**Product**
An adult-size, five-fingered robotic right hand, teleoperated by a person wearing a data glove. It bolts to a collaborative arm.

**Who needs it, and why**
Research labs that handle objects made for human hands in places where a person can't stand.

**What it must do**
- Fingers bend at three joints and close to a fist. The thumb meets every fingertip, pad to pad.
- Pinch and hold 0.2 kg.
- Go from open to fist in 1.5 s, empty.
- Keep its hold when the stop button cuts the drives.
- Know its pose at switch-on, without a homing move.
- Report touch at each fingertip, from 0.5 to 10 N.
- Survive a 10 N push on a straight fingertip.
- No thumb movement may strike the palm.

**Limits**
- Arm flange to longest fingertip: 350 mm.
- Palm width, thumb aside: 115 mm.
- Mass with its mounting: 650 g.
- Supply: 7.4 V, 20 W lasting, 5 A at most.
- Dry indoor use, 10 to 35 °C.
- Drives and wiring are shielded from touch, but their heat gets out.

**What it fits**
- Arm flange ISO 9409-1-50-4-M6.
- One cabinet lead with a seven-pin GX12 plug, 3 A per pin. It brings a motor feed that the stop button cuts, a logic feed that stays on, a common return and an RS-485 pair.

**Making and service**
- 40 hands a year, from a small robotics workshop.
- No money for injection tools. One technician builds each hand.
- A finger can be exchanged in half an hour with hand tools.
- Middle-priced lab equipment: cost matters, but not before function.

## Design

**What the fingertip asks of the knuckle**

Four fingers with three joints and a thumb with four make sixteen joints. I can't power them all. Even a short 12 mm gear motor is 24 mm long before its shaft, and a middle segment has only 25 mm between its joints. So each finger gets one motor at the knuckle, and links bend the outer joints by about the same angle.

The links have a price. A pad that moves with all three joints is further from its drive than it looks. On a straight finger the pad lies 85, 45 and 20 mm from the three joints. With the links' ratios of about 1.15 there, the levers add up to 85 + 52 + 23 = 160 mm. So 0.2 kg asks 0.2 x 9.81 x 0.16 = 0.31 N m, and I estimate 0.36 N m with friction. A 10 N push puts 1.6 N m on the knuckle.

**Motors in the palm, not in a forearm**

Tendons from a forearm would make slim fingers. They also stretch, need retensioning, and still need something at each spool that holds without power. The motors fit behind the knuckles: drive, can and encoder end 73 mm below the joint. The longest finger then ends 214 + 92 = 306 mm from the flange.

**A grip that stays when the power goes**

Spur or bevel gears could let the fingers open at a stop, unless each had a brake. A one-start worm of module 0.6 and 7 mm pitch diameter has a lead angle of 4.9°. Greased steel on bronze has a friction angle of 6 to 7°, so it locks. With a 24-tooth wheel, a motor of 370 rpm turns the knuckle at 370 / 24 = 15 rpm, or 92°/s.

The worm passes about 42% of the power. The motor's 0.04 N m becomes 0.04 x 24 x 0.42 = 0.40 N m, against the 0.36 needed. The thumb's smaller motor gives 0.25 N m. Its pad has a lever of 67 mm, which asks 0.13 N m.

The 10 N push loads the teeth with 1.6 / 0.0072 = 220 N. The gearbox must not see that. The worm stands on a thrust bearing, and a cross pin lying on the motor shaft's flat passes torque only. The upper end runs in a bush in a screwed aluminium cap, set to 0.08 mm of end play. Nylon shrinks more than steel: 33 mm x 10 K x 0.00011 = 0.04 mm, so the worm still turns freely at 10 °C.

**Links in the middle of the finger**

Links on a finger's flank would load their pins from one side. I put two crossed links, 1.5 mm of stainless sheet, in the middle plane, so every pin is held at both ends. The 10 N push puts 0.65 N m / 3.1 mm = 210 N into the first link. Its 2.5 mm anchor pin has 5.4 mm of nylon to bear on, which gives 210 / 13.5 = 16 MPa, where sintered PA12 yields at about 45 MPa. The pin itself spans 10.6 mm and bends at about 360 MPa, which hardened bearing steel takes easily. A light spring in each middle phalanx draws the joints' play to one side. It doesn't open the finger; the worm does.

**A thumb that must reach across without hitting the palm**

The thumb has to swing across the palm and also lift, about axes that cross. A worm drive like a finger's would be bulky here: even with the short motor it reaches about 40 mm from its axis. Two micro servos of 23.6 x 11.6 x 29 mm are more compact, bring their own angle sensors, and turn at 400°/s. A third of their 1 N m stall torque lasts, 0.33 N m. The load and the thumb's own weight ask 0.19 + 0.02 = 0.21 N m.

Servos don't lock. At the root that must change; the thumb's curl keeps its worm.

The axes cross 28 mm in front of the knuckles, 14.8 mm in front of the palm's shell. The thumb is 9.8 mm half wide, so its base swings past. Its pad is turned 40° toward the fingers. Two 15 x 21 x 4 bearings carry the tilting moment of the swing.

**One nylon frame for seats at odd angles**

The ring and little fingers are fanned 7° and 8° and rolled 8° and 10° inward, and the thumb's axis leans 30°. A folded aluminium frame would be stiffer, but would need a separate mount for each of these. The same shape milled in aluminium would add about 120 g and break the mass limit. Sintered PA12 makes it in one piece: a 3 mm back plate with 2.6 mm ribs between the motors.

**Forty a year, without moulds**

Phalanges, housings, cradle and cuff are also sintered PA12. Sintering can't hold a bearing fit, so seats are left 0.6 mm small and then drilled, reamed or milled. Both axes of each worm drive are finished in one jig, which fixes their 10.75 mm distance.

The horn pockets of the servos stay as sintered. They have 0.2 mm of room and six small ribs that crush and centre the horn. Worms are case-hardened steel, wheels are bronze sectors, and fingertip caps are pressed silicone. The palm and back are covered by lattices of printed resin with 1.6 mm walls, which shield the motors and leave ways out for their heat. The fingers' knuckle sensors stand above the palm lattice's edge and would stay open to touch. So each has a nylon cover with 1 mm walls, held by its board's screw. A sensor makes only 3.3² / 10,000 = 0.001 W of heat, so its cover needs no vents.

**Touch, angle and supply**

A force-sensing film rated for 0.2 to 20 N lies under each silicone pad. A potentiometer on each knuckle shaft gives the absolute angle. Its D-shaped hole lets the shaft slide, so side loads end on the housing. The thumb's two servos have potentiometers too, but a three-pin lead doesn't report their angle. So a fourth core is soldered to each wiper, and four-pin plugs take it to the controller.

The seven pins are shared out by current. Servos at their limit and five stalled motors draw 3.2 + 1.1 = 4.3 A, so the motor feed and the return get two pins each. The logic feed gets one, and the data pair two. Every digit's leads end in one eleven-pin plug. Three of the fingers' plugs pass through 6 x 16 mm windows in the ribs.

**Building it and taking it apart**

The flange screws lie under the cuff, so the base plate is bolted to the arm first. The hand then drops over its 22 mm square spigot and is held by two M4 screws.

Each finger is pinned together from the tip inward and set into its finished drive. The controller goes into the frame, then the thumb's root. The swing servo's horn screw comes first and its ears last, so that the hub decides where the servo sits. Fingers, plugs, lattices and cuff follow.

To exchange a finger, the technician undoes twelve screws: two at the base, two in the cuff, six in the lattices and two behind the finger.

**Check against the brief**

Three kinds of part called for below are not in the model yet: the brakes of the thumb's root, the cover of that root, and the clips along the digits for the fingertip leads. Each answers a need of the brief, so all three hold up its release.

- Fist: met, the knuckle bends 90° and the outer joints slightly more.
- Thumb to fingertips: poses are set for the index and little finger. The little finger needs the thumb's full lift. All four to be tested.
- 0.2 kg pinch: not yet shown on torque, since the fingers have only a tenth in hand on estimated friction; a drive's lasting torque has to be measured. About 2.2 N of lasting pinch needs a friction coefficient of 0.45 at the pads; to be tested.
- Open to fist in 1.5 s: met, about 1 s without load.
- Hold after a stop: missed in part. The fingers and the thumb's curl lock, but the thumb's root can be pushed aside, so a pinch may let go. Each of the root's two axes needs a brake that springs shut without current. Its torque, room and mass have to be worked out, and its current too, since the 20 W are used up.
- Pose at switch-on: met. The knuckle potentiometers serve the fingers and the thumb's curl, and the servos' fourth cores serve its root. The servos' potentiometers live on the motor feed, so after a stop the controller reads them when that feed returns, before it drives the thumb.
- Touch, 0.5 to 10 N: within the film's rating; to be tested through the silicone.
- 10 N push: on the pad, met in the finger links; from the side, to be tested. The wheel's teeth see an estimated 240 MPa, at which cast phosphor bronze yields, so a hard-drawn grade has to be specified, then tested; there is no slip clutch. At the thumb's root it makes 10 x 0.096 = 0.96 N m, close to the servo's stall torque; to be tested.
- Thumb clear of palm: the smallest gap is an estimated 0.4 mm, at the silicone tip. Play and sintering's usual 0.3 mm on each piece can use that up, so the root must move forward or its travel be limited; then to be tested.
- Length: met, 306 mm.
- Palm width: met, about 103 mm.
- Mass: I budgeted 510 g, but the pieces add up to about 580 g. Inside 650 g so far, but the thumb's brakes, its root's cover and the leads' clips must fit into the 70 g left; to be weighed with them.
- Power: just missed, at 1.13 + 1.4 + 0.2 = 2.73 A, or 20.2 W, with every drive holding against a stall. The servos' lasting limit must come down from 0.7 to 0.6 A each, which leaves about 0.28 N m for the 0.21 asked.
- 5 A: met at stall, 4.5 A, and met in motion by a limit in the controller. With all seven drives moving against load, at 0.68 A for each motor, they could draw 3.4 + 3.2 + 0.2 = 6.8 A. So the controller caps the sum at 5 A, and the five motors' share at the 2.5 A of their fuse. With both servos at their limit, the motors are left 5 - 3.2 - 0.2 = 1.6 A, which slows a loaded hand; to be tested.
- 10 to 35 °C: met for the worm's end play. Whether enough heat gets out isn't shown: the motors' temperature in a lasting 20 W hold at 35 °C has to be worked out.
- Shielding: met over palm and back, whose openings of at most 4.9 mm width keep fingers out, and over the fingers' knuckle sensors; missed at the thumb's root, which stays open. It needs a vented cover that clears the swing and the lift; its shape has to be worked out together with the brakes. Beyond one clip at each finger's knuckle, the fingertip leads hang in free loops that can snag. Each needs clips along its digit, so that only a short loop is left at each joint. The clips' places and the loops' lengths through a full bend have to be worked out, and whether these loops still snag has to be tested.
- Flange and cabinet plug: met, with four 6.6 mm holes on a 50 mm circle and a seven-pin GX12 socket.
- Finger exchange in half an hour: to be tested.
- Cost: not costed; parts and the technician's hours have to be priced before release.

The nylon frame is the other weak spot. I expect the index fingertip to sag 1.4 mm under 0.2 kg, which the operator would have to correct by eye. Whether that will do is a question for the buyer, still open.

design.py (build123d, millimetres) builds the pieces and their assembly, and ends with product, the parts list, where each made piece names the folder of its shop programs. Its other words: bodies: what moves as one, the first standing still; joins: how the copies of a body hold; joints: a tree, each at 0 in the pose drawn; loops: pins that close a linkage; couples: gears, screws, belts and cables; springs: their two ends; cables: drawn only; order: each copy with the way it comes from, and how far; show: about six seconds of the product at work; stands: false if it is held, hung or bolted down; mounted: what a wall, door or bench holds; yearly: how many are made in a year; spec: the ratings, loads, sizes and flows of such a product; drives: what moves each axis; tools: tool points with their payload. Part 1 of 3:

FILE: design.py
"""Five-fingered teleoperated right hand: seven drives, sixteen joints, printed digits in a lattice shell."""

from bisect import bisect
from collections import namedtuple
from functools import cache
from itertools import accumulate
from math import acos, asin, atan2, cos, degrees, dist, hypot, pi, radians, sin, tan

from build123d import *


BOTTOM = (Align.CENTER, Align.CENTER, Align.MIN)
TOP = (Align.CENTER, Align.CENTER, Align.MAX)
THROUGH = 40  # length of a cut that goes right through
LEAD_IN = 0.3

# Digits. In a digit's own frame x is the joint axis, y points to the back of the hand and z to the tip.
Size = namedtuple("Size", "first second end seam width radius tongue joint_pin end_pin pad_roll")
LONG = Size(first=40, second=25, end=27, seam=9, width=15.4, radius=7, tongue=4.6, joint_pin=15, end_pin=14, pad_roll=0)
SHORT = Size(first=35, second=21, end=23, seam=9, width=14.2, radius=7, tongue=4.1, joint_pin=14, end_pin=12, pad_roll=0)
THUMB = Size(first=23, second=0, end=30, seam=10.5, width=17.5, radius=8.2, tongue=5.3, joint_pin=16, end_pin=0, pad_roll=-40)  # its pad is turned toward the fingers
Finger = namedtuple("Finger", "name size at fan roll bend")
FINGERS = [
    Finger("index", LONG, (36.5, 0, 205), fan=0, roll=0, bend=10),
    Finger("middle", LONG, (12.3, 0, 214), fan=0, roll=0, bend=26),
    Finger("ring", LONG, (-15, 0, 207), fan=-7, roll=8, bend=32),
    Finger("little", SHORT, (-37.3, -1, 198), fan=-8, roll=10, bend=33),
]
FULL_BEND = 90  # here the silicone tips press on the palm; the outer joints then stand at 92 to 94 degrees
THUMB_ROOT = (6, -28, 127.7)  # where the swing and lift axes cross, so far forward that the thumb clears the palm in every pose
THUMB_TILT = -30  # of the swing axis
THUMB_SWING, FULL_SWING, FULL_LIFT, THUMB_BEND = 39, 90, 65, 8
THUMB_LIFT = 15  # from the thumb spread wide to where it stands square to the swing axis
THUMB_BASE, THUMB_RISE = 50, 6  # from the lift axis to the thumb's knuckle, along and across

# Seats in the sintered pieces. Each such piece's function takes the stock that is left on its seats' diameters.
PRINT_STOCK = 0.6  # the blanks that are sintered have this much, for drill, reamer and cutter
CLEAN_UP = 0.02  # the finished pieces are drawn with this last cut still on them

# Hinges and the crossed links that bend the outer joints. Both links lie in the digit's middle plane, so every pin is held at both ends.
# A 10 N push on a straight finger's pad, or a power grasp at stall, puts 200 N into the first link: 15 MPa on the nylon round its pins.
SIDE_PLAY, TURN_PLAY = 0.25, 0.3
PIN, FIRST_PIN, SMALL_PIN, PIN_PLAY, EYE_PLAY = 2, 2.5, 1.5, 0.05, 0.03  # eyes and worms run in MoS2 grease
KNURL_L, KNURL_UP = 1.8, 0.06  # each hinge pin bites into its seat with a straight knurl, drawn as a plain band
END_R, END_TONGUE = 6.1, 4.1
LINK_T, LINK_W, LINK_EYE, LINK_BLEND, LINK_PLAY = 1.5, 2.2, 4.4, 1, 0.3
LINK_WAY = LINK_T / 2 + LINK_PLAY  # half width
CRANK_ANGLE, ROCKER_ANGLE = 32, 58  # toward the wrist, from the palm side and from the back
FIRST_CRANK, FIRST_ROCKER, END_CRANK, END_ROCKER = 4.8, 4.7, 4, 3.95
SLIT_X, SLIT_W = -3, 1.2  # grease slits at the knuckle and the middle joint
LID_Y, LID_FROM, LID_TO, LID_SCREW, LID_SEAT, LID_KEY = 4, 12, 13, (3.3, 15.6), -4.6, 4.4  # cover on the back of the first phalanx
TIP_DOME, CAP_WALL, BEAD, CAP_SEAM = 5.5, 1.6, 0.4, 0.3  # silicone fingertip
FILM_W, FILM_FLAT, FILM_R, FILM_WRAP, FILM_T, FILM_SLOPE, FILM_SUNK = 6.5, 5, 2.8, 70, 0.4, 9, 0.7  # force sensor under its pad and round its end
TIP_WAY, BOOT_L = 2.1, 6  # way of the sensor's lead, and the sleeve at its mouth

# A light spring in each middle phalanx draws the end link back, and so keeps the outer joints' pins on their gripping flanks
# It is soft, so that it lasts millions of strokes: 0.9 N in the straight finger and 1.7 N in a fist, and 0.5 to 1.2 N in the little finger. The worm, not the spring, opens the finger.
SPRING_D, SPRING_WAY, SPRING_PIN, SPRING_BRIDGE = 2.6, 1.5, (3.4, 0), (4, 9.5)  # half width; y, z; from z to z
SPRING_WIRE = {LONG: 0.28, SHORT: 0.25}
LUG_AT, LUG_D, LUG_HOLE = (3.6, 2.5), 2.8, 1  # on the end link: before its far eye, and toward the back

# Worm drive of each knuckle. Teeth see 55 N rated and 87 N at the current limit; the 10 N push gives 220 N and 240 MPa at their roots.
MODULE, WHEEL_TEETH, PRESSURE_ANGLE, BACKLASH = 0.6, 24, 20, 0.04  # worm and wheel are each cut thin by the backlash
WORM_D, WORM_TIP, WORM_FROM, WORM_TO = 7, 8, -3.5, 4
LEAD_ANGLE = degrees(asin(MODULE / WORM_D))
LEAD = pi * MODULE / cos(radians(LEAD_ANGLE))
WHEEL_D = WHEEL_TEETH * LEAD / pi
WORM_Y = 10.75  # centre distance; both axes are drilled and reamed in one jig
WHEEL_W, WHEEL_HUB, WHEEL_FACE = 4.6, 4.6, 5.6  # a sector without a throat; 0.01 of running in beds its flanks to 300 MPa
DRIVE_PIN_R, DRIVE_PIN_ANGLES, SET_SCREW_ANGLE = 4, (18, -80), 60  # from the back toward the tip
SET_SCREW_D, SET_SCREW_L, SHAFT_FLAT, SHAFT_FLAT_L = 1.6, 4, 1.2, 2.5
NECK_D, HUB_D, HUB_L, COLLAR_D, WORM_BORE_L = 5, WORM_TIP, 3, 4.4, 6
HUB_FLATS = 6  # across the two flats on which the key pin's hole starts and ends
SHAFT_D, WORM_BORE, JOURNAL_D = 3, 3.02, 2.97
SLEEVE_BUSH_D, SLEEVE_BUSH_L, SLEEVE_BUSH_OVER = 4, 3, 0.02  # bronze bushes of the knuckle shaft and of the worm's tip, sold oversize for an H7 seat
SLEEVE_BUSH_SEAT, CAP_BUSH_SEAT = 3.97, SLEEVE_BUSH_D  # in nylon, which gives way; H7 in the aluminium cap
THRUST_D, THRUST_W, THRUST_WASHER, THRUST_FLOOR = 8, 3.5, 1.1, 1.5  # F3-8M, under the worm, where the grip's thrust goes
CAP_Z, CAP_PILOT, CAP_THREAD, CAP_PITCH, CAP_THREAD_L, CAP_TAP, END_PLAY = 4.6, 8.25, 9, 0.75, 3, 4.2, 0.08  # the cap is set to that end play, which lets the nylon shrink in the cold; a thread locker for plastics holds it
CAP_PLAY, CAP_BORE, DRIVER_X, DRIVER_HOLE, DRIVER_DEPTH = 0.03, 3.2, 3, 1.2, 1.8
FINGER_DROP, THUMB_DROP = 30.5, 13  # from the knuckle axis down to the gearbox's face

# 12 mm metal gear motors with a 3 mm D shaft
MOTOR_W, MOTOR_H, GEARBOX_L, LONG_CAN, SHORT_CAN, ENCODER_L = 12, 10, 9, 25, 15, 8.5
MOTOR_SHAFT_L, MOTOR_FLAT, MOTOR_BOSS_D, MOTOR_BOSS, TERMINAL_L, MOTOR_PLAY = 10, 2.5, 4, 0.8, 2.5, 0.15
KEY_Y = MOTOR_FLAT - SHAFT_D / 2 + 0.02 + SMALL_PIN / 2  # a cross pin in the worm lies on the shaft's flat, so no thrust enters the gearbox
CATCH_T, CATCH_GAP, CATCH_BARB, CATCH_RAMP = 1.5, 0.9, 0.7, 1.4  # a sprung wall of the motor's pocket, whose barbs hold the gearbox's corners

# Knuckle housing
TONGUE, FORK, CHEEK = 5, 5.3, 8.5  # half widths
CASE_FRONT, CASE_BACK, CASE_TOP, CAP_TOP, CASE_FLOOR, CASE_STEP, CASE_END = -7.5, 17.3, 8.6, 10.5, -8.7, -22, -41
CASE_W, FORK_BACK, SHROUD_R, HUB_R, POCKET_R = 19, 4.3, 8.3, 7.15, 8.5
FRAME_SCREW, FRAME_PEG, FRAME_SEAT = (6.5, -25.5), (-5.2, -12), (-8, -38)  # x, z; x, z; from z to z
LEAD_CLIP, CLIP_GAP = (10.5, 2), 1.3  # y, z of the clip for the fingertip's lead
SHELL_SCREWS = {"index": (4.2, -24.5), "middle": (0, -20.5), "ring": (0, -14.5), "little": (0, -14.5)}  # x, z on the housing's front
PILOT, TAPPING_CLEAR, HEAD_ROOM, M2_CLEAR, M2_INSERT = 1.75, 2.4, 4.6, 2.4, 3

# Knuckle board with its angle sensor (Murata SV01 pattern: 4 mm shaft, flat at 3.5)
KNUCKLE_BOARD_W, KNUCKLE_BOARD_TOP, KNUCKLE_BOARD_END, KNUCKLE_BOARD_T, KNUCKLE_BOARD_R = 12.4, 7.2, -22, 0.8, (2, 4.5)  # corners: below, above
KNUCKLE_BOARD_SCREW, KNUCKLE_BOARD_PEG, KNUCKLE_SOCKET_Y, KNUCKLE_BOARD_BORE, PEG_HOLE = -11.6, (-4, -15.6), -18.5, 4.6, 1.7
POT_W, POT_L, POT_H, POT_SHAFT, POT_FLAT, POT_PLAY = 11, 12, 2.1, 4, 3.5, 0.02
SHAFT_HEAD = KNUCKLE_BOARD_T + POT_H  # its flat runs right through, so it slides in the sensor with the digit's side play and the cheeks take the thrust
THUMB_BOARD_TURN, HOOD_H, HOOD_WALL, HOOD_SEAT = 22, 5.2, 1.2, 3.2  # the thumb's board lies along its outer side, under a cover
COVER_T = 1  # walls of the cover on a finger's angle sensor, and its tongue under the board's screw

# Micro servo, 23.6 x 11.6 x 29; z = 0 under its ears, the long end at -x
SERVO_L, SERVO_W, SERVO_DOWN, SERVO_UP, SERVO_COLLAR = 23.6, 11.6, 16, 6.5, 10
SERVO_EARS, EAR_T, SPLINE_D = (8.1, -20.1), 1.6, 4.8
HORN_Z, HORN_T, HORN_HUB, HORN_REACH, HORN_ARM, HORN_WALL, HORN_PLAY = 10.4, 3.2, 7, 6, 4, 1.4, 0.2  # a double horn, cut short
CRUSH_R, CRUSH_TIGHT, CRUSH_LEAD = 1, 0.04, 0.8  # six crush ribs centre the horn in its sintered pocket and take its torque; its screw draws it in

# Thumb root. In the cradle's frame x points along the thumb, y to the back and z up the swing axis.
SWING_EARS_Z, SWING_TURN, LIFT_EARS_Y = -32, -65, -4
RING_D, RING_BORE, RING_W, RING_SEAT, RING_HUB = 21, 15, 4, 20.96, 15.03  # two 6702ZZ bearings take the thumb's tilting moment
RING_Z, SWING_HORN_Z = -24.2, SWING_EARS_Z + HORN_Z
RING_TOP = RING_Z + 2 * RING_W
DRUM_W, DRUM_FROM, DRUM_TO, BRACKET_D, BRACKET_Z = 28, -19.5, -12.6, 24.6, -26.5
CRADLE_BACK, CRADLE_TOP, ROOT_R = 17.2, 7.5, 11.2
HEEL_FROM, HEEL_W = 8, 20  # notch in the cradle's drum for the heel of the spread thumb
IDLER_D, IDLER_L = 3, 10
BUSH_D, BUSH_SEAT, BUSH_L, BUSH_FLANGE, BUSH_T = 4.5, 4.47, 5, 7.5, 0.75
ARM_FACE, ARM_SEAT, ARM_SCREWS = -9, -13, ((15, 4), (21, 4))  # y, y, (x, z)

# Base plate: ISO 9409-1-50-4-M6
PLATE_W, PLATE_FRONT, PLATE_BACK, PLATE_T, PLATE_CHAMFER = 50, -25, 30, 6, 4
FLANGE_PCD, FLANGE_HOLE, FLANGE_SINK, FLANGE_DOWEL, FLANGE_RECESS, FLANGE_RECESS_H = 50, 6.6, 13.6, 6, 31.5, 2
SPIGOT_W, SPIGOT_R, SPIGOT_H, SPIGOT_CHAMFER = 22, 4, 10, 0.8
SPIGOT_SCREW_X, SPIGOT_SCREW_Z, SPIGOT_TAP = 5.5, 11.5, 10

# Wrist socket: it is screwed under the frame, and clamped metal to metal on the spigot
WRIST_W, WRIST_D, WRIST_T, WRIST_R, WRIST_PLAY, WRIST_WALL, WRIST_NOTCH = 48, 34, 3, 4, 0.3, 2.2, (19, 10)  # notch: from x, width
WRIST_SCREWS = [(x, y) for x in (-19.5, 19.5) for y in (-12.5, 12.5)]
M3_CLEAR, M3_SINK, M3_INSERT, M4_CLEAR = 3.4, 6.9, 4, 4.5

# Cuff
CUFF_A, CUFF_B, CUFF_WALL, CUFF_TOP, SCOOP_Z, SCOOP_R, CUFF_SCREW_Z, CUFF_LIP = 37.5, 32.5, 2.7, 57, 37, 40, 31, 1.5
INLET_Z, INLET_HOLE, INLET_BOSS = 20, 12.2, 19  # panel cut-out of the GX12 socket

# GX12-7 panel socket with its nut: a ring of pins round a middle one; z = 0 at the panel's back
INLET_RING, INLET_PC, INLET_PIND, INLET_CUP, INLET_L = 6, 5.4, 0.8, 3.5, 19.5
INLET_PINS = [Location(), *PolarLocations(INLET_PC / 2, INLET_RING)]
INLET_THREAD, INLET_FRONT, INLET_BACK, INLET_INSIDE = 12, 9.5, 6.5, 9.6
INLET_FLANGE, INLET_FT, INLET_NUT, INLET_NUTT = 15, 2, 14, 2

# Palm frame
FRAME_BACK, FOOT_Z, FOOT_T, RAIL_X, RAIL_T, RAIL_FRONT = 20.3, PLATE_T + WRIST_T, 1.6, 23.5, 2.6, -15.5
FRAME_OUTLINE = [(21.5, FOOT_Z), (21.5, 100), (27, 116), (36, 140), (45, 166), (45, 197), (28, 197), (23, 206), (1, 206), (-5, 199), (-24, 197), (-30, 190), (-36, 188), (-36, 160), (-30, 140), (-23, 120), (-21.5, 100), (-21.5, FOOT_Z)]
FRAME_WINDOWS = [(0, 62, 20, 40), (-10, 106, 12, 22), (-9, 141, 12, 30), (12.5, 146, 12, 34)]  # x, z, width, height
RIBS = {  # the middle line (x, z) and the front edge (y, z) of each rib that runs between the motors up to the knuckles
    "right": ([(24.8, FOOT_Z), (24.8, 203)], [(RAIL_FRONT, FOOT_Z), (RAIL_FRONT, 38), (1, 68), (1, 112), (3.5, 120), (3.5, 160), (7.5, 172), (7.5, 192), (14, 203)]),
    "middle": ([(1.1, 90), (1.1, 203)], [(3.5, 90), (3.5, 160), (8.5, 172), (8.5, 192), (14, 203)]),
    "left": ([(-24.8, FOOT_Z), (-24.8, 92), (-20.2, 124), (-23.3, 166), (-26.3, 188)], [(RAIL_FRONT, FOOT_Z), (RAIL_FRONT, 90), (-4, 112), (-4, 130), (4.5, 150), (7.5, 168), (7.5, 180), (13, 188)]),
}
RIB_WAYS, RIB_WAY = {"right": (24.8, 10.5, 124), "middle": (1.1, 10.5, 121), "left": (-21.7, 8, 113)}, (6, 16)  # windows that pass a digit's plug
BACK_SCREWS, BRACKET_LOW = [(-22, 150), (24.8, 150)], 89.5  # x, z; the thumb's bracket stays above the controller

# Controller board
BOARD_W, BOARD_H, BOARD_T, BOARD_Y, BOARD_Z = 46, 68, 1.6, 11.8, 53.5
BOARD_HOLES = [(x, y) for x in (-19.5, 19.5) for y in (-30.5, 30.5)]
DIGIT_SOCKETS = {"index": (7.7, 29.5), "middle": (-7.7, 29.5), "ring": (0, 21.5), "little": (-14.8, 21.5), "thumb": (14.8, 21.5)}
SERVO_SOCKETS = [(17.8, -11.4), (17.8, -1.4)]
SUPPLY_SOCKET, SUPPLY_WAYS, SUPPLY_PITCH, SUPPLY_HOLE = (0, -28.4), 5, 3.96, 1.7
SUPPLY_PINS = [(SUPPLY_SOCKET[0] + (k - 2) * SUPPLY_PITCH, SUPPLY_SOCKET[1] + 0.55) for k in range(SUPPLY_WAYS)]
Socket = namedtuple("Socket", "length depth height plug")
PLUG_TIGHT = 0.04
SH11, SH6, SH3, PH4, VH5 = Socket(13, 2.9, 4.2, 6.2), Socket(8, 2.9, 4.2, 6.2), Socket(5, 2.9, 4.2, 6.2), Socket(9.9, 4.5, 6, 8), Socket(19.7, 8.5, 10.9, 16.5)

# Lattice shells. Rows: z, left, right, depth in front, depth behind, fullness (0.55 is an ellipse)
SHELL_ROWS = [
    (25, -34.4, 34.4, 29.5, 29.5, 0.55), (45, -34.4, 34.4, 29.5, 29.5, 0.55), (65, -34.4, 34.4, 29.4, 29.3, 0.56),
    (85, -34.2, 34.8, 29, 28.3, 0.6), (105, -34.8, 37.4, 27.5, 27.6, 0.7), (125, -38.5, 43.4, 21.5, 27.2, 0.86),
    (145, -44.8, 49.3, 13.8, 27, 0.96), (165, -47.5, 52, 13.2, 27, 1), (185, -48, 52.5, 13.2, 27, 1),
    (205, -48, 52.5, 12.5, 27, 1), (225, -48, 52.5, 12.5, 27, 1),
]
SHELL_WALL, SHELL_GAP, SHELL_RIM, SHELL_BOSS, SHELL_SEAT = 1.6, 0.15, 1.8, 6.4, 3
PALM_PITCH, BACK_PITCH, RIB = 4.8, 6.2, 1.3
PALM_OUTLINE = [
    (-55, 35), (-24, 35), (-24, 20), (45, 20), (45, 78), (22, 79.5), (12.5, 91), (7, 95), (-6, 99), (-17, 105), (-23, 110), (-24, 125), (-22, 134), (-14, 141),
    (4, 156), (21, 170), (35, 176.5), (58, 180), (58, 185), (48, 188), (42, 195.5), (28.5, 196), (22, 204.5), (5, 204.5), (-5, 198),
    (-21, 196.5), (-28, 190.5), (-41, 187.5), (-41, 163), (-55, 152),
]
BACK_OUTLINE = [(-55, 35), (-27, 35), (-27, 20), (58, 20), (58, 192), (47, 212), (30, 214), (22, 219), (1, 220), (-8, 216), (-29, 210), (-32, 190), (-39, 177), (-41, 167), (-55, 165)]


# ---------------------------------------------------------------- shared sketches and bodies

def section(z, width, front, back, full):
    """A rounded outline across a digit; full runs from 0.55 (an ellipse) to 1 (nearly square)."""
    mid, half = (front + back) / 2, width / 2
    with BuildSketch(Plane.XY.offset(z)) as outline:
        with BuildLine():
            for x in (-half, half):
                for y in (front, back):
                    Bezier((x, mid), (x, mid + (y - mid) * full), (x * full, y), (0, y))
        make_face()
    return outline.sketch


def side_plane(x):
    """The face at x, looking outward."""
    return Plane.YZ.offset(x) if x > 0 else Plane((x, 0, 0), (0, -1, 0), (-1, 0, 0))


def facing(x, y, z, way):
    """A place on a face that looks along y (way 1) or against it (way -1)."""
    return Location(Plane((x, y, z), (1, 0, 0), (0, way, 0)))


def pair(place):
    return [(-place[0], place[1]), place]


def polar(radius, angle):
    return radius * cos(radians(angle)), radius * sin(radians(angle))


def seat(size, stock, depth=THROUGH, lead_in=LEAD_IN):
    """A hole with a lead-in, sintered small by the stock."""
    CounterSinkHole((size - stock) / 2, size / 2 + lead_in, depth, 90)


def pin_sweep(radius, width, under=0, over=0):
    """The way of a link's fixed end round the joint, as the phalanx beyond the joint sees it."""
    return SlotArc(Edge.make_circle(radius, start_angle=180 + CRANK_ANGLE - FULL_BEND - over, end_angle=180 + CRANK_ANGLE + under), width, mode=Mode.PRIVATE)


def beyond_round_end(z, radius, way):
    """What lies outside the round end of a phalanx, seen along its axis."""
    with BuildSketch(Plane.YZ) as waste:
        with Locations((0, z + way * 10)):
            Rectangle(30, 20)
        with Locations((0, z)):
            Circle(radius, mode=Mode.SUBTRACT)
    return waste.sketch


def hinge_room(x, z, radius, way, slope):
    """The room in which the next phalanx turns: a fork's gap (way 1), or the shoulder beside a tongue (way -1)."""
    r = radius + TURN_PLAY
    corners = [(-14, -r - 14 * tan(radians(slope))), (-0.5, -r - 0.05), (0, 0), (3, -0.65 * r), (14, -0.65 * r), (14, 14), (-14, 14)]
    with BuildSketch(Plane.YZ.offset(x)) as room:
        with Locations((0, z)):
            Circle(r)
            Polygon(*[(u, way * v) for u, v in corners][::way], align=None)
    return room.sketch


def crank(radius):
    """Where a link's fixed end lies (y, z) from the joint before it."""
    return -radius * cos(radians(CRANK_ANGLE)), -radius * sin(radians(CRANK_ANGLE))


def rocker(radius):
    """Where a link's moving end lies (y, z) from the joint that it bends."""
    return radius * cos(radians(ROCKER_ANGLE)), -radius * sin(radians(ROCKER_ANGLE))


def link_length(length, crank_r, rocker_r):
    y, z = rocker(rocker_r)
    return round(dist(crank(crank_r), (y, z + length)), 1)


def linked_bend(bend, length, crank_r, rocker_r):
    """The angle of the joint that a link bends, when the joint before it stands at bend."""
    turn = radians(CRANK_ANGLE - bend)
    y, z = -crank_r * cos(turn), -crank_r * sin(turn) - length
    reach, link = hypot(y, z), link_length(length, crank_r, rocker_r)
    return degrees(atan2(z, y) + acos((reach**2 + rocker_r**2 - link**2) / (2 * reach * rocker_r))) + ROCKER_ANGLE


# ---------------------------------------------------------------- phalanges

def first_skin(size):
    if size is THUMB:
        rows = [(-9, 17, -SHROUD_R, 7.5, 0.95), (2, 17.4, -SHROUD_R, 10, 0.95), (12, size.width, -8.4, 11.5, 0.85), (size.first, 16.8, -8.1, 8.1, 0.82), (size.first + 9, 16.2, -7.7, 6.5, 0.8)]
    else:
        rows = [(-9, size.width, -SHROUD_R, 7.5, 0.98), (6, size.width, -SHROUD_R, 7.5, 0.95), (23, size.width - 0.2, -7.7, 7.3, 0.82), (size.first, size.width, -6.9, 6.9, 0.78), (size.first + 8, size.width - 0.3, -6.5, 6.6, 0.78)]
    with BuildPart() as skin:
        loft([section(*row) for row in rows])
    return skin.part


DRIVE_PINS = [polar(DRIVE_PIN_R, angle) for angle in DRIVE_PIN_ANGLES]


def first_blank(size, stock):
    """First phalanx of any digit: two cheeks that are pinned to the worm wheel between them, the way for the link, and a fork."""
    with BuildPart() as phalanx:
        add(first_skin(size))
        with BuildSketch(Plane.YZ):  # round the hub, clear of the worm and its cap
            with Locations((0, CAP_TOP + 0.4)):
                Rectangle(30, 30, align=(Align.CENTER, Align.MAX))
            with Locations((FORK_BACK - 0.4, 0)):
                Rectangle(20, 20, align=(Align.MAX, Align.MIN), mode=Mode.SUBTRACT)
            with Locations(((HUB_R - SHROUD_R + 0.05) / 2, 0)):
                SlotOverall(SHROUD_R - 0.05 + HUB_R, 2 * HUB_R, mode=Mode.SUBTRACT)
        extrude(amount=THROUGH, both=True, mode=Mode.SUBTRACT)
        with BuildSketch(Plane.XZ):  # shoulders
            with Locations(*pair((TONGUE + 5, CASE_TOP + 1.2 - 12))):
                RectangleRounded(10, 24, 2)
        extrude(amount=THROUGH, both=True, mode=Mode.SUBTRACT)
        with BuildSketch(Plane.YZ):  # the wheel goes in from the back; its room opens as a window toward the palm
            Polygon((-10, -10), (10, -10), (10, 6.9), (-0.4, 6.9), (-2.7, 3), (-FIRST_CRANK, 0), (-FIRST_CRANK, -3.8), (-10, -3.8), align=None)
        extrude(amount=WHEEL_W / 2 + 0.1, both=True, mode=Mode.SUBTRACT)
        with BuildSketch(Plane.YZ):
            add(pin_sweep(FIRST_CRANK, FIRST_PIN + 2 * TURN_PLAY, 1, 1))
        extrude(amount=THROUGH, both=True, mode=Mode.SUBTRACT)
        with BuildSketch(Plane.YZ):
            eye = LINK_EYE / 2 + LINK_PLAY
            Polygon((-FIRST_CRANK - eye, -5), (1, -5), (1.8, 6.9), (2.6, CAP_TOP + 0.4), (6.5, size.first - 4), (-1, size.first - 4), (-5.6, 7), (-FIRST_CRANK - eye, 1.5), align=None)
        extrude(amount=LINK_WAY, both=True, mode=Mode.SUBTRACT)
        with BuildSketch(Plane.YZ.offset(SLIT_X)):
            Polygon((-10, -3), (-FIRST_CRANK, -3), (-FIRST_CRANK, 1.5), (-10, 1.5), align=None)
            if size is not THUMB:
                Polygon((-10, size.first - 13), (-5, size.first - 13), (-3, size.first - 4), (-10, size.first - 4), align=None)
        extrude(amount=SLIT_W / 2, both=True, mode=Mode.SUBTRACT)
        with Locations(Rot(SET_SCREW_ANGLE - 90, 0, 0) * Pos(0, 0, WHEEL_FACE)):  # way in for the wheel's set screw
            Cylinder(LINK_WAY + 0.15, THROUGH, align=BOTTOM, mode=Mode.SUBTRACT)
        extrude(beyond_round_end(size.first, size.radius, 1), amount=THROUGH, both=True, mode=Mode.SUBTRACT)
        extrude(hinge_room(0, size.first, size.radius, 1, 20), amount=size.tongue + SIDE_PLAY, both=True, mode=Mode.SUBTRACT)
        with Locations(side_plane(TONGUE)):
            seat(SHAFT_D + PIN_PLAY, stock, lead_in=0.2)
            with Locations(*DRIVE_PINS):
                seat(PIN, stock, lead_in=0.2)
        with Locations(side_plane(size.width / 2 - 0.5 * (size is THUMB))):
            with Locations((0, size.first)):
                seat(FIRST_PIN, stock)
    return phalanx.part


def lid_key(size, play):
    """The bar under the cover that locates it and takes its screw."""
    with BuildSketch(Plane.XZ.offset(-LID_Y)) as key:
        with Locations((LID_SCREW[0], LID_FROM + 1 - play)):
            RectangleRounded(LID_KEY + 2 * play, size.first - LID_TO - LID_FROM - 2.5 + 2 * play, 1.5 + play, align=(Align.CENTER, Align.MIN))
    return key.sketch


def make_first_phalanx(size=LONG, stock=CLEAN_UP):
    x, z = LID_SCREW
    y_pin, z_pin = crank(END_CRANK)
    with BuildPart() as phalanx:
        add(first_blank(size, stock))
        with Locations((0, LID_Y, LID_FROM)):  # seat of the cover
            Box(THROUGH, 10, size.first - LID_TO - LID_FROM, align=(Align.CENTER, Align.MIN, Align.MIN), mode=Mode.SUBTRACT)
        with Locations((0, 0, LID_FROM)):  # the link's way lies open under the cover
            Box(2 * LINK_WAY, 10, size.first - LID_TO - LID_FROM, align=(Align.CENTER, Align.MIN, Align.MIN), mode=Mode.SUBTRACT)
        extrude(lid_key(size, 0.2), amount=LID_Y - 0.8, mode=Mode.SUBTRACT)
        with Locations(facing(x, LID_SEAT, z, -1)):
            Cylinder(HEAD_ROOM / 2, 10, align=BOTTOM, mode=Mode.SUBTRACT)
            Hole(TAPPING_CLEAR / 2, 8)
        with Locations(side_plane(size.width / 2 - 0.15)):
            with Locations((y_pin, size.first + z_pin)):
                seat(PIN, stock)
    return phalanx.part


def make_short_first_phalanx():
    return make_first_phalanx(SHORT)


def make_thumb_first_phalanx(stock=CLEAN_UP):
    return first_blank(THUMB, stock)


def make_phalanx_cover(size=LONG):
    """Closes the link's way from the back."""
    x, z = LID_SCREW
    with BuildPart() as cover:
        add(first_skin(size))
        with Locations((0, LID_Y, LID_FROM + 0.25)):
            Box(THROUGH, 10, size.first - LID_TO - LID_FROM - 0.5, align=(Align.CENTER, Align.MIN, Align.MIN), mode=Mode.INTERSECT)
        extrude(lid_key(size, 0), amount=LID_Y - 1)
        with Locations(facing(x, 1, z, -1)):
            CounterSinkHole(PILOT / 2, PILOT / 2 + LEAD_IN, 4.5, 90)
    return cover.part


def make_short_phalanx_cover():
    return make_phalanx_cover(SHORT)


def make_middle_phalanx(size=LONG, stock=CLEAN_UP):
    width, length = size.width, size.second
    rows = [(-8, width - 0.8, -6.5, 6.6, 0.8), (0, width - 0.5, -6.9, 6.9, 0.8), (length - 10, width - 0.6, -7, 6.5, 0.78), (length, width - 1, -6, 6, 0.76), (length + 7, width - 1.8, -5.2, 5.6, 0.76)]
    with BuildPart() as phalanx:
        loft([section(*row) for row in rows])
        extrude(beyond_round_end(0, size.radius, -1), amount=THROUGH, both=True, mode=Mode.SUBTRACT)
        extrude(beyond_round_end(length, END_R, 1), amount=THROUGH, both=True, mode=Mode.SUBTRACT)
        for way in (-1, 1):
            extrude(hinge_room(way * size.tongue, 0, size.radius, -1, 10), amount=THROUGH, dir=(way, 0, 0), mode=Mode.SUBTRACT)
        extrude(hinge_room(0, length, END_R, 1, 15), amount=END_TONGUE + SIDE_PLAY, both=True, mode=Mode.SUBTRACT)
        with BuildSketch(Plane.YZ):  # way of both links
            Polygon((-9, -9), (9, -9), (9, 0), (3, 0), (3, length), (-2, length), (-4.8, 8), (-9, 5), align=None)
        extrude(amount=LINK_WAY, both=True, mode=Mode.SUBTRACT)
        with BuildSketch(Plane.YZ):  # room for the spring, open to the back where it is hooked in
            start, end = SPRING_BRIDGE[0], SPRING_BRIDGE[1] + length - LONG.second
            Polygon((2.2, -0.5), (9, -0.5), (9, start), (5.4, start), (5.6, end), (9, end), (9, length), (1.8, length), (1.8, 3), align=None)
        extrude(amount=SPRING_WAY, both=True, mode=Mode.SUBTRACT)
        with BuildSketch(Plane.YZ):  # way of the end link's fixed pin, which is also the joint's stop
            add(pin_sweep(END_CRANK, PIN + 2 * TURN_PLAY, over=8))
        extrude(amount=THROUGH, both=True, mode=Mode.SUBTRACT)
        with Locations(side_plane(size.tongue)):
            seat(FIRST_PIN + PIN_PLAY, stock, lead_in=0.2)
            with Locations(rocker(FIRST_ROCKER)):
                seat(FIRST_PIN, stock, lead_in=0.2)
            with Locations(SPRING_PIN):
                seat(SMALL_PIN, stock, lead_in=0.2)
        with Locations(side_plane((width - 1) / 2)):
            with Locations((0, length)):
                seat(PIN, stock)
    return phalanx.part


def make_short_middle_phalanx():
    return make_middle_phalanx(SHORT)


def tip_row(size, z, inset=0, scale=1):
    """The fingertip at height z: it tapers to a blunt wedge."""
    grow, run = 2 * (size is THUMB), (z - size.seam) / (size.end - size.seam)
    front, back = -6 - grow + 0.8 * run + 1.1 * run**2 + inset, 5.9 + grow - 1.6 * run - 1.8 * run**2 - inset
    mid, half = (front + back) / 2, (back - front) / 2 * scale
    return z, (size.width - 2.4 - 1.2 * run**2 - 2 * inset) * scale, mid - half, mid + half, 0.55 + 0.21 * scale


def tip_rows(size, inset):
    """Rows at even steps from the seam to the domed end."""
    dome = TIP_DOME - inset
    start, steps = size.end - TIP_DOME, round((size.end - TIP_DOME - size.seam) / dome * 3)
    straight = [tip_row(size, size.seam + (start - size.seam) * k / steps, inset) for k in range(steps)]
    return straight + [tip_row(size, start + dome * sin(t), inset, cos(t)) for t in map(radians, range(0, 86, 17))]


def film_place(size):
    """The axis round which the force sensor is wrapped; z points out of the pad, and y toward the tip."""
    z, _, front, _, _ = tip_row(size, size.end - TIP_DOME, CAP_WALL)
    return Rot(0, 0, size.pad_roll) * Pos(0, front + FILM_SUNK + FILM_R, z - 0.6 * (size is SHORT)) * Rot(90 - FILM_SLOPE, 0, 0)


def film_section():
    with BuildSketch(Plane.YZ) as film:
        Circle(FILM_R)
        Circle(FILM_R - FILM_T, mode=Mode.SUBTRACT)
        Polygon((0, 0), polar(10, 90 - FILM_WRAP), (0, 10), align=None, mode=Mode.INTERSECT)
        with Locations((0, FILM_R)):
            Rectangle(FILM_FLAT, FILM_T, align=(Align.MAX, Align.MAX))
    return film.sketch


def tip_loft(size, rows, **more):
    with BuildPart() as body:
        loft([Rot(0, 0, size.pad_roll) * section(*row) for row in rows], **more)
    return body.part


@cache
def tip_core(size):
    """What the cap encloses: the phalanx's end, with the force sensor on it."""
    _, width, front, back, full = tip_row(size, size.seam, CAP_WALL)
    with BuildSketch(Plane.YZ) as beyond_film:
        with Locations((-10, -10)):
            Rectangle(20, 20, align=(Align.MIN, Align.MIN))
        Circle(FILM_R, mode=Mode.SUBTRACT)
        Polygon((-20, FILM_R), (-20, -20), (FILM_R, -20), (FILM_R, 0), (0, 0), (0, FILM_R), align=None, mode=Mode.SUBTRACT)
    with BuildPart() as core:
        add(tip_loft(size, tip_rows(size, CAP_WALL)))
        extrude(film_place(size) * beyond_film.sketch, amount=THROUGH, both=True, mode=Mode.SUBTRACT)
        add(tip_loft(size, [(size.seam + z, width + 2 * out, front - out, back + out, full) for z, out in ((1.2, BEAD), (2, BEAD), (3.4, -0.6))], ruled=True))  # bead that holds the cap
    return core.part


def make_end_phalanx(size=LONG, stock=CLEAN_UP):
    thumb = size is THUMB
    radius, tongue, rocker_r, pin = (size.radius, size.tongue, FIRST_ROCKER, FIRST_PIN) if thumb else (END_R, END_TONGUE, END_ROCKER, PIN)
    seam = tip_row(size, size.seam)
    with BuildPart() as phalanx:
        loft([section(-9, seam[1], 0.2 - radius, radius - 0.2, 0.8), section(0, seam[1] + 0.2, 0.1 - radius, radius - 0.1, 0.8), section(*seam)])
        extrude(beyond_round_end(0, radius, -1), amount=THROUGH, both=True, mode=Mode.SUBTRACT)
        for way in (-1, 1):
            extrude(hinge_room(way * tongue, 0, radius, -1, 8), amount=THROUGH, dir=(way, 0, 0), mode=Mode.SUBTRACT)
        add(tip_core(size))
        with Locations((0, 0, 1.8)):
            Box(2 * (LINK_WAY if thumb else SPRING_WAY), THROUGH, 12, align=TOP, mode=Mode.SUBTRACT)
        if not thumb:
            with Locations((0, -2.6, -1.6)):
                Box(5.4, 6, 6, align=(Align.CENTER, Align.MAX, Align.MAX), mode=Mode.SUBTRACT)
        with Locations(side_plane(tongue)):
            seat(pin + PIN_PLAY, stock, lead_in=0.2)
            with Locations(rocker(rocker_r)):
                seat(pin, stock, lead_in=0.2)
        extrude(film_place(size) * film_section(), amount=THROUGH, both=True, mode=Mode.SUBTRACT)
        with Locations(lead_mouth(size)):  # way of the sensor's lead
            Cylinder(TIP_WAY / 2, 2 * size.end, mode=Mode.SUBTRACT)
    return phalanx.part


def lead_way(size):
    """From the force sensor to the back of the end phalanx."""
    return (film_place(size) * Pos(0, 1.5 - FILM_FLAT, FILM_R - FILM_T)).position, Vector(0, 6 + 2 * (size is THUMB), size.seam - 3.6)


def lead_mouth(size):
    start, end = lead_way(size)
    return Location(Plane(end, z_dir=end - start))


def make_short_end_phalanx():
    return make_end_phalanx(SHORT)


def make_thumb_end_phalanx():
    return make_end_phalanx(THUMB)


def tip_skin(size):
    """The fingertip's outside, with the seam that runs up its sides and over its end."""
    rows = tip_rows(size, 0)
    half = [(width / 2 - CAP_SEAM, z) for z, width, *_ in rows[:-2]]
    middle = Plane.XZ.offset(-(rows[-1][2] + rows[-1][3]) / 2)
    with BuildSketch(middle) as seam:
        with Locations((0, size.seam)):
            Rectangle(30, 30, align=(Align.CENTER, Align.MIN))
        with BuildLine():
            edge = Spline(*half, (0, size.end - CAP_SEAM), *[(-x, z) for x, z in half[::-1]])
            Line(edge @ 1, edge @ 0)
        make_face(mode=Mode.SUBTRACT)
    with BuildPart() as skin:
        add(tip_loft(size, rows))
        extrude(Rot(0, 0, size.pad_roll) * seam.sketch, amount=CAP_SEAM / 2, both=True, mode=Mode.SUBTRACT)
    return skin.part


def make_fingertip(size=LONG):
    with BuildPart() as cap:
        add(tip_skin(size))
        add(tip_core(size), mode=Mode.SUBTRACT)
    return cap.part


def make_short_fingertip():
    return make_fingertip(SHORT)


def make_thumb_tip():
    return make_fingertip(THUMB)


def link_outline(length, *lugs):
    """From the fixed eye along x; the palm lies toward +y."""
    with BuildSketch() as outline:
        Rectangle(length, LINK_W, align=(Align.MIN, Align.CENTER))
        with Locations((0, 0), (length, 0)):
            Circle(LINK_EYE / 2)
        for x, y in lugs:
            with Locations((x, y)):
                Circle(LUG_D / 2)
                Rectangle(LUG_D, -y, align=(Align.CENTER, Align.MIN))
            Polygon((x, y - LUG_D / 2), (length, -LINK_EYE / 2), (length, 0), (x, 0), align=None)
        fillet([v for v in outline.vertices() if abs(abs(v.Y) - LINK_W / 2) < 0.01], LINK_BLEND)
    return outline.sketch


def first_link_outline(size):
    y, z = rocker(FIRST_ROCKER)
    lean = degrees(atan2(y - crank(FIRST_CRANK)[0], z + size.first - crank(FIRST_CRANK)[1]))
    with BuildSketch() as outline:
        add(link_outline(link_length(size.first, FIRST_CRANK, FIRST_ROCKER)))
        with Locations(polar(FIRST_CRANK, CRANK_ANGLE + lean - 90)):  # clears the wheel's hub when the digit is straight
            Circle(WHEEL_HUB / 2 + LINK_PLAY - 0.05, mode=Mode.SUBTRACT)
    return outline.sketch


def lug_place(size):
    return link_length(size.second, END_CRANK, END_ROCKER) - LUG_AT[0], -LUG_AT[1]


def end_link_outline(size):
    return link_outline(link_length(size.second, END_CRANK, END_ROCKER), lug_place(size))


def make_first_link(size=LONG):
    with BuildPart() as link:
        extrude(first_link_outline(size), amount=LINK_T)
        with Locations((0, 0, LINK_T), (link_length(size.first, FIRST_CRANK, FIRST_ROCKER), 0, LINK_T)):
            Hole((FIRST_PIN + EYE_PLAY) / 2)
    return link.part


def make_short_first_link():
    return make_first_link(SHORT)


def make_thumb_link():
    return make_first_link(THUMB)


def make_end_link(size=LONG):
    with BuildPart() as link:
        extrude(end_link_outline(size), amount=LINK_T)
        with Locations((0, 0, LINK_T), (link_length(size.second, END_CRANK, END_ROCKER), 0, LINK_T)):
            Hole((PIN + EYE_PLAY) / 2)
        with Locations((*lug_place(size), LINK_T)):
            Hole(LUG_HOLE / 2)
    return link.part


def make_short_end_link():
    return make_end_link(SHORT)


# ---------------------------------------------------------------- worm drive

def worm_end_z(drop):
    """The worm's lower end, which stands on the thrust bearing."""
    return -drop + THRUST_FLOOR + THRUST_W


def key_z(drop):
    return worm_end_z(drop) + HUB_L / 2 + 0.1


def groove_half_width(r):
    return LEAD / 4 + BACKLASH / 2 + (r - WORM_D / 2) * tan(radians(PRESSURE_ANGLE))


def make_worm(drop=FINGER_DROP):
    """One start, right hand; the thread's groove faces +y at z = 0."""
    end, root, tip = worm_end_z(drop), WORM_D / 2 - 1.25 * MODULE, WORM_TIP / 2
    bore, journal, shoulder, top = WORM_BORE / 2, JOURNAL_D / 2, CAP_Z - END_PLAY, CAP_Z + SLEEVE_BUSH_L
    with BuildPart() as groove:
        with BuildSketch(Plane.YZ):
            Polygon(*[(r, way * groove_half_width(r)) for r, way in ((root, -1), (tip + 0.1, -1), (tip + 0.1, 1), (root, 1))], align=None)
        sweep(path=Edge.make_helix(LEAD, LEAD, WORM_D / 2).rotate(Axis.Z, 90), is_frenet=True)
    with BuildPart() as worm:
        with Locations((0, 0, WORM_FROM)):
            Cylinder(tip, WORM_TO - WORM_FROM, align=BOTTOM)
        for turn in range(round(WORM_FROM / LEAD) - 1, round(WORM_TO / LEAD) + 1):
            with Locations((0, 0, turn * LEAD)):
                add(groove.part, mode=Mode.SUBTRACT)
        with BuildSketch(Plane.XZ):  # hub, neck, collar and journal
            Polygon(
                (0, end), (HUB_D / 2, end), (HUB_D / 2, end + HUB_L), (NECK_D / 2, end + HUB_L), (NECK_D / 2, WORM_FROM), (COLLAR_D / 2, WORM_FROM),
                (COLLAR_D / 2, shoulder), (journal, shoulder), (journal, top - LEAD_IN), (journal - LEAD_IN, top), (0, top), align=None,
            )
        revolve(axis=Axis.Z)
        with BuildSketch(Plane.XZ):  # bore for the motor's shaft
            Polygon((0, end), (bore + 0.2, end), (bore, end + 0.2), (bore, end + WORM_BORE_L + 0.4), (0, end + WORM_BORE_L + 1.3), align=None)
        revolve(axis=Axis.Z, mode=Mode.SUBTRACT)
        with Locations(*[(way * (HUB_FLATS + HUB_D) / 2, 0, end) for way in (-1, 1)]):
            Box(HUB_D, HUB_D, HUB_L, align=BOTTOM, mode=Mode.SUBTRACT)
        with Locations(Pos(0, KEY_Y, key_z(drop)) * Rot(0, 90, 0)):
            Cylinder(SMALL_PIN / 2, HUB_D, mode=Mode.SUBTRACT)
    return worm.part


def make_thumb_worm():
    return make_worm(THUMB_DROP)


def wheel_outline(z):
    """The involute teeth at height z; at z = 0 a gap faces +x."""
    pitch = WHEEL_D / 2
    base, root, tip = pitch * cos(radians(PRESSURE_ANGLE)), pitch - 1.25 * MODULE, pitch + MODULE
    involute = lambda r: tan(acos(base / r)) - acos(base / r)
    half = lambda r: (LEAD / 2 - BACKLASH) / WHEEL_D + involute(pitch) - involute(max(r, base))
    at = lambda r, angle: (r * cos(angle), r * sin(angle))
    step, twist = 2 * pi / WHEEL_TEETH, z * tan(radians(LEAD_ANGLE)) / pitch
    with BuildSketch(Plane.XY.offset(z)) as teeth:
        with BuildLine():
            for k in range(WHEEL_TEETH):
                mid = (k + 0.5) * step + twist
                for way in (-1, 1):
                    Spline(*[at(r, mid + way * half(r)) for r in (root, base, pitch, tip)])
                Line(at(tip, mid - half(tip)), at(tip, mid + half(tip)))
                Line(at(root, mid + half(root)), at(root, mid + step - half(root)))
        make_face()
    return teeth.sketch


def sector_outline():
    """What stays of the wheel, with x toward the back and y toward the tip: the link's eye sweeps through the rest."""
    room, far = FIRST_CRANK - WHEEL_HUB / 2, WHEEL_D / 2 + 2 * MODULE
    upper, lower = 180 + CRANK_ANGLE - FULL_BEND, 180 + CRANK_ANGLE + degrees(asin(room / FIRST_CRANK))
    x, y = polar(FIRST_CRANK, upper)
    on_face = lambda x: (x, (WHEEL_FACE - x * cos(radians(SET_SCREW_ANGLE))) / sin(radians(SET_SCREW_ANGLE)))
    with BuildSketch() as outline:
        Polygon(polar((FIRST_CRANK**2 - room**2) ** 0.5, lower), polar(far / sin(radians(lower - 180)), lower), (far, -far), on_face(far), on_face(x + room), (x + room, y), (x, y), crank(FIRST_CRANK), align=None)
        add(pin_sweep(FIRST_CRANK, 2 * room), mode=Mode.SUBTRACT)
    return outline.sketch

def make_worm_wheel():
    with BuildPart() as wheel:
        loft([wheel_outline(-WHEEL_W / 2), wheel_outline(WHEEL_W / 2)], ruled=True)
        extrude(sector_outline(), amount=WHEEL_W, both=True, mode=Mode.INTERSECT)
        with Locations((0, 0, WHEEL_W / 2)):
            CounterSinkHole(SHAFT_D / 2, SHAFT_D / 2 + 0.2, THROUGH, 90)
            with Locations(*DRIVE_PINS):
                CounterSinkHole(PIN / 2, PIN / 2 + 0.2, THROUGH, 90)
        with Locations(Rot(0, 0, SET_SCREW_ANGLE) * Rot(0, 90, 0)):
            Cylinder(SET_SCREW_D / 2, THROUGH, align=BOTTOM, mode=Mode.SUBTRACT)  # M1.6
    return wheel.part


def make_knuckle_shaft():
    """Both flats face +y: the set screw's holds the shaft in the wheel, and the head's turns the angle sensor."""
    with BuildPart() as shaft:
        Cylinder(JOURNAL_D / 2, 2 * CHEEK)
        with Locations((0, 0, CHEEK)):
            Cylinder(POT_SHAFT / 2 - POT_PLAY, SHAFT_HEAD, align=BOTTOM)
        ends = shaft.edges().filter_by(GeomType.CIRCLE).sort_by(Axis.Z)
        chamfer([ends[0], ends[-1]], LEAD_IN)
        with Locations((0, POT_FLAT - POT_SHAFT / 2 - POT_PLAY, CHEEK)):
            Box(POT_SHAFT, 1, SHAFT_HEAD, align=(Align.CENTER, Align.MIN, Align.MIN), mode=Mode.SUBTRACT)
        chamfer(shaft.edges().filter_by(Axis.X).sort_by(Axis.Z)[-1], LEAD_IN)
        with Locations((0, SHAFT_FLAT, 0)):
            Box(SHAFT_D, 1, SHAFT_FLAT_L, align=(Align.CENTER, Align.MIN, Align.CENTER), mode=Mode.SUBTRACT)
    return shaft.part


def make_worm_cap():
    """Carries the bush of the worm's tip; z = 0 at its lower face."""
    height, pilot, thread = CAP_TOP - CAP_Z, (CAP_PILOT - CAP_PLAY) / 2, CAP_THREAD / 2
    step = height - CAP_THREAD_L
    with BuildPart() as cap:
        with BuildSketch(Plane.XZ):
            Polygon((0, 0), (pilot - LEAD_IN, 0), (pilot, LEAD_IN), (pilot, step), (thread, step + thread - pilot), (thread, height), (0, height), align=None)
        revolve(axis=Axis.Z)
        with Locations(Rot(180, 0, 0)):
            CounterSinkHole(CAP_BUSH_SEAT / 2, SLEEVE_BUSH_D / 2 + 0.2, SLEEVE_BUSH_L, 90)
            Hole(CAP_BORE / 2, height)  # for oil, and to push the bush out
        with Locations(*[(x, 0, height) for x in (-DRIVER_X, DRIVER_X)]):  # for a pin driver
            Hole(DRIVER_HOLE / 2, DRIVER_DEPTH)
    return cap.part


def drive_room(drop, stock):
    """The worm's bore, which is open at the top, and the motor's pocket under it."""
    floor, boss, room, pilot = -drop + THRUST_FLOOR, (MOTOR_BOSS_D + EYE_PLAY - stock) / 2, WORM_TIP / 2 + 0.4, (CAP_PILOT - stock) / 2
    side, wall, rear = MOTOR_W / 2 + MOTOR_PLAY, -MOTOR_H / 2 - MOTOR_PLAY, -drop - GEARBOX_L - 0.1
    with BuildPart() as room_for_drive:
        with BuildSketch(Plane.XZ):
            Polygon((0, -drop), (boss + 0.2, -drop), (boss, 0.2 - drop), (boss, floor), (THRUST_D / 2 + 0.15, floor), (THRUST_D / 2 + 0.15, floor + 1.5), (room, floor + 2.5),
                    (room, WORM_TO + 0.2), (pilot, CAP_Z), (pilot, CAP_TOP + 1), (0, CAP_TOP + 1), align=None)  # the cap's thread is tapped into the pilot
        revolve(axis=Axis.Z)
        with Locations((0, 0, -drop)):
            Box(2 * side, -2 * wall, THROUGH, align=TOP)  # takes only the motor's torque
        with Locations((0, wall, -drop)):  # frees the catch
            Box(2 * (side + CATCH_GAP), CATCH_T + CATCH_GAP, -drop - rear + CATCH_RAMP + CATCH_GAP, align=(Align.CENTER, Align.MAX, Align.MAX))
            Box(2 * side, CATCH_T, -drop - rear + CATCH_RAMP, align=(Align.CENTER, Align.MAX, Align.MAX), mode=Mode.SUBTRACT)
        for way in (-1, 1):
            with BuildSketch(Plane.YZ.offset(way * (side - 0.3))):
                Polygon((wall, rear), (wall, rear - CATCH_RAMP), (wall + CATCH_BARB, rear), align=None)
            extrude(amount=-way * 1.5, mode=Mode.SUBTRACT)
    return room_for_drive.part


def can_outline(z):
    with BuildSketch(Plane.XY.offset(z)) as can:
        Circle(MOTOR_W / 2)
        Rectangle(2 * MOTOR_W, MOTOR_H, mode=Mode.INTERSECT)
    return can.sketch


def gear_case(skin, drop, board_turn, stock):
    """A knuckle's case, in one piece; its board lies toward +x."""
    with BuildPart() as case:
        add(skin)
        with BuildSketch(Plane.YZ) as profile:
            Polygon((CASE_FRONT, -60), (20, -60), (20, CAP_TOP), (FORK_BACK, CAP_TOP), (FORK_BACK, CASE_TOP), (CASE_FRONT, CASE_TOP), align=None)
            fillet(profile.vertices().group_by(Axis.X)[0].sort_by(Axis.Y)[-1], -CASE_FRONT)
        extrude(amount=THROUGH, both=True, mode=Mode.INTERSECT)
        with BuildSketch(Plane.YZ):
            with Locations((FORK_BACK, CASE_FLOOR)):
                Rectangle(20, 20, align=(Align.MAX, Align.MIN))
            Circle(POCKET_R)
        extrude(amount=FORK, both=True, mode=Mode.SUBTRACT)
        for way in (-1, 1):
            with Locations(side_plane(way * CHEEK)):
                seat(SLEEVE_BUSH_SEAT, stock, CHEEK, 0.2)
        with Locations(side_plane(-CHEEK)):
            with Locations(pair(crank(FIRST_CRANK))[0]):
                seat(FIRST_PIN, stock, lead_in=0.2)
        with Locations(Location(side_plane(CHEEK)) * Rot(0, 0, board_turn)):
            with Locations((0, KNUCKLE_BOARD_SCREW)):
                CounterSinkHole(PILOT / 2, PILOT / 2 + LEAD_IN, 7, 90)
            with Locations(KNUCKLE_BOARD_PEG):
                Cylinder(PEG_HOLE / 2 - 0.1, KNUCKLE_BOARD_T, align=BOTTOM)
        with Locations((0, WORM_Y, 0)):
            add(drive_room(drop, stock), mode=Mode.SUBTRACT)
        with Locations(Rot(SET_SCREW_ANGLE + THUMB_BEND - 90, 0, 0)):  # lets the key reach the wheel's set screw
            Cylinder(1, THROUGH, align=BOTTOM, mode=Mode.SUBTRACT)
    return case.part


def make_knuckle_housing(stock=CLEAN_UP):
    with BuildPart() as skin:
        with BuildSketch(Plane.XY.offset(CASE_END)) as outline:
            with Locations((0, CASE_FRONT)):
                Rectangle(CASE_W, CASE_BACK - CASE_FRONT, align=(Align.CENTER, Align.MIN))
            fillet(outline.vertices().group_by(Axis.Y)[0], 3.3)
            fillet(outline.vertices().group_by(Axis.Y)[-1], 1.2)
        extrude(amount=CAP_TOP - CASE_END)
        with Locations(*[(way * (CHEEK + 1), 0, CASE_STEP) for way in (-1, 1)]):
            Box(2, THROUGH, THROUGH, align=BOTTOM, mode=Mode.SUBTRACT)
    with BuildPart() as housing:
        add(gear_case(skin.part, FINGER_DROP, 0, stock))
        for depth, back, front in ((13, WORM_Y - MOTOR_H / 2 - MOTOR_PLAY - CATCH_T, CASE_FRONT + 1.7), (26.5, 3.8, -0.8)):  # lightening pockets
            with BuildSketch(Plane.XY.offset(CASE_END)):
                with Locations((0, front)):
                    RectangleRounded(13, back - front, 1.5, align=(Align.CENTER, Align.MIN))
            extrude(amount=depth, mode=Mode.SUBTRACT)
        with Locations(*[facing(x, CASE_BACK, z, 1) for x, z in pair(FRAME_SCREW)], *[facing(x, CASE_FRONT, z, -1) for x, z in set(SHELL_SCREWS.values())]):
            Hole(M2_INSERT / 2, 5)
        with Locations(facing(FRAME_PEG[0], CASE_BACK, FRAME_PEG[1], 1)):
            CounterSinkHole(1.6, 1.6 + LEAD_IN, 1.9, 90)
        with Locations(*[(CHEEK, LEAD_CLIP[0] + way * (CLIP_GAP + 1.5) / 2, LEAD_CLIP[1]) for way in (-1, 1)]):
            Box(2, 1.5, 4, align=(Align.MIN, Align.CENTER, Align.CENTER))
    return housing.part


def knuckle_board_outline(out=0):
    with BuildSketch() as outline:
        with Locations((0, KNUCKLE_BOARD_END - out)):
            Rectangle(KNUCKLE_BOARD_W + 2 * out, KNUCKLE_BOARD_TOP - KNUCKLE_BOARD_END + 2 * out, align=(Align.CENTER, Align.MIN))
        for end, radius in zip((0, -1), KNUCKLE_BOARD_R):
            fillet(outline.vertices().group_by(Axis.Y)[end], radius + out)
    return outline.sketch


def make_knuckle_board():
    with BuildPart() as board:
        with BuildSketch():
            add(knuckle_board_outline())
            Circle(KNUCKLE_BOARD_BORE / 2, mode=Mode.SUBTRACT)
            with Locations((0, KNUCKLE_BOARD_SCREW)):
                Circle(TAPPING_CLEAR / 2, mode=Mode.SUBTRACT)
            with Locations(KNUCKLE_BOARD_PEG):
                Circle(PEG_HOLE / 2, mode=Mode.SUBTRACT)
        extrude(amount=KNUCKLE_BOARD_T)
    return board.part


def make_knuckle_cover():
    """Shields a finger's angle sensor. It is drawn in the knuckle board's frame, and that board's screw holds it."""
    rim, foot, room = 0.15, -POT_L / 2 - 0.2, SHAFT_HEAD + 0.6  # the shaft's head slides under it
    with BuildPart() as cover:
        extrude(Pos(0, 0, rim) * knuckle_board_outline(0.25 + COVER_T), amount=room + COVER_T - rim)
        fillet(cover.faces().sort_by(Axis.Z)[-1].edges(), COVER_T)
        extrude(knuckle_board_outline(0.25), amount=room, mode=Mode.SUBTRACT)
        with Locations((0, foot - COVER_T, 0)):  # the board's socket and the fingertip's lead stay free
            Box(THROUGH, THROUGH, THROUGH, align=(Align.CENTER, Align.MAX, Align.MIN), mode=Mode.SUBTRACT)
        with Locations((0, foot, KNUCKLE_BOARD_T)):  # end wall and tongue, which lie on the board
            Box(KNUCKLE_BOARD_W + 1, COVER_T, room - KNUCKLE_BOARD_T + COVER_T / 2, align=(Align.CENTER, Align.MAX, Align.MIN))
            Box(6, foot - KNUCKLE_BOARD_SCREW + 2.8, COVER_T, align=(Align.CENTER, Align.MAX, Align.MIN))
        with Locations((0, KNUCKLE_BOARD_SCREW, KNUCKLE_BOARD_T + COVER_T)):
            Hole(TAPPING_CLEAR / 2, COVER_T + 1)
    return cover.part


# ---------------------------------------------------------------- thumb root

CRADLE_IN_BASE = Pos(0, THUMB_RISE, -THUMB_BASE) * Location(Plane((0, 0, 0), (0, 0, 1), (0, -1, 0)))  # the cradle's frame, seen from the thumb's knuckle
LIFT_SERVO = Pos(0, LIFT_EARS_Y, 0) * Rot(90, 0, 0)
SWING_SERVO = Rot(0, 0, SWING_TURN) * Pos(0, 0, SWING_EARS_Z)
BUSH_Y = CRADLE_BACK + 0.1 + BUSH_T


def horn_outline(plane, play=0):
    with BuildSketch(plane) as horn:
        Circle(HORN_HUB / 2 + play)
        SlotOverall(2 * (HORN_REACH + play), HORN_ARM + 2 * play)
    return horn.sketch


def horn_pocket(plane):
    """The room for a horn that goes in along the plane's normal, with a rib on each flank and each end of its arms."""
    arm_end, off = HORN_REACH - HORN_ARM / 2, HORN_ARM / 2 + CRUSH_R - CRUSH_TIGHT
    with BuildPart() as pocket:
        extrude(horn_outline(Plane.XY, HORN_PLAY), amount=HORN_T)
        with Locations(*pair((arm_end, off)), *pair((arm_end, -off)), *pair((arm_end + off, 0))):
            Cone(CRUSH_R - LEAD_IN, CRUSH_R, CRUSH_LEAD, align=BOTTOM, mode=Mode.SUBTRACT)
            with Locations((0, 0, CRUSH_LEAD)):
                Cylinder(CRUSH_R, HORN_T, align=BOTTOM, mode=Mode.SUBTRACT)
    return Location(plane) * pocket.part
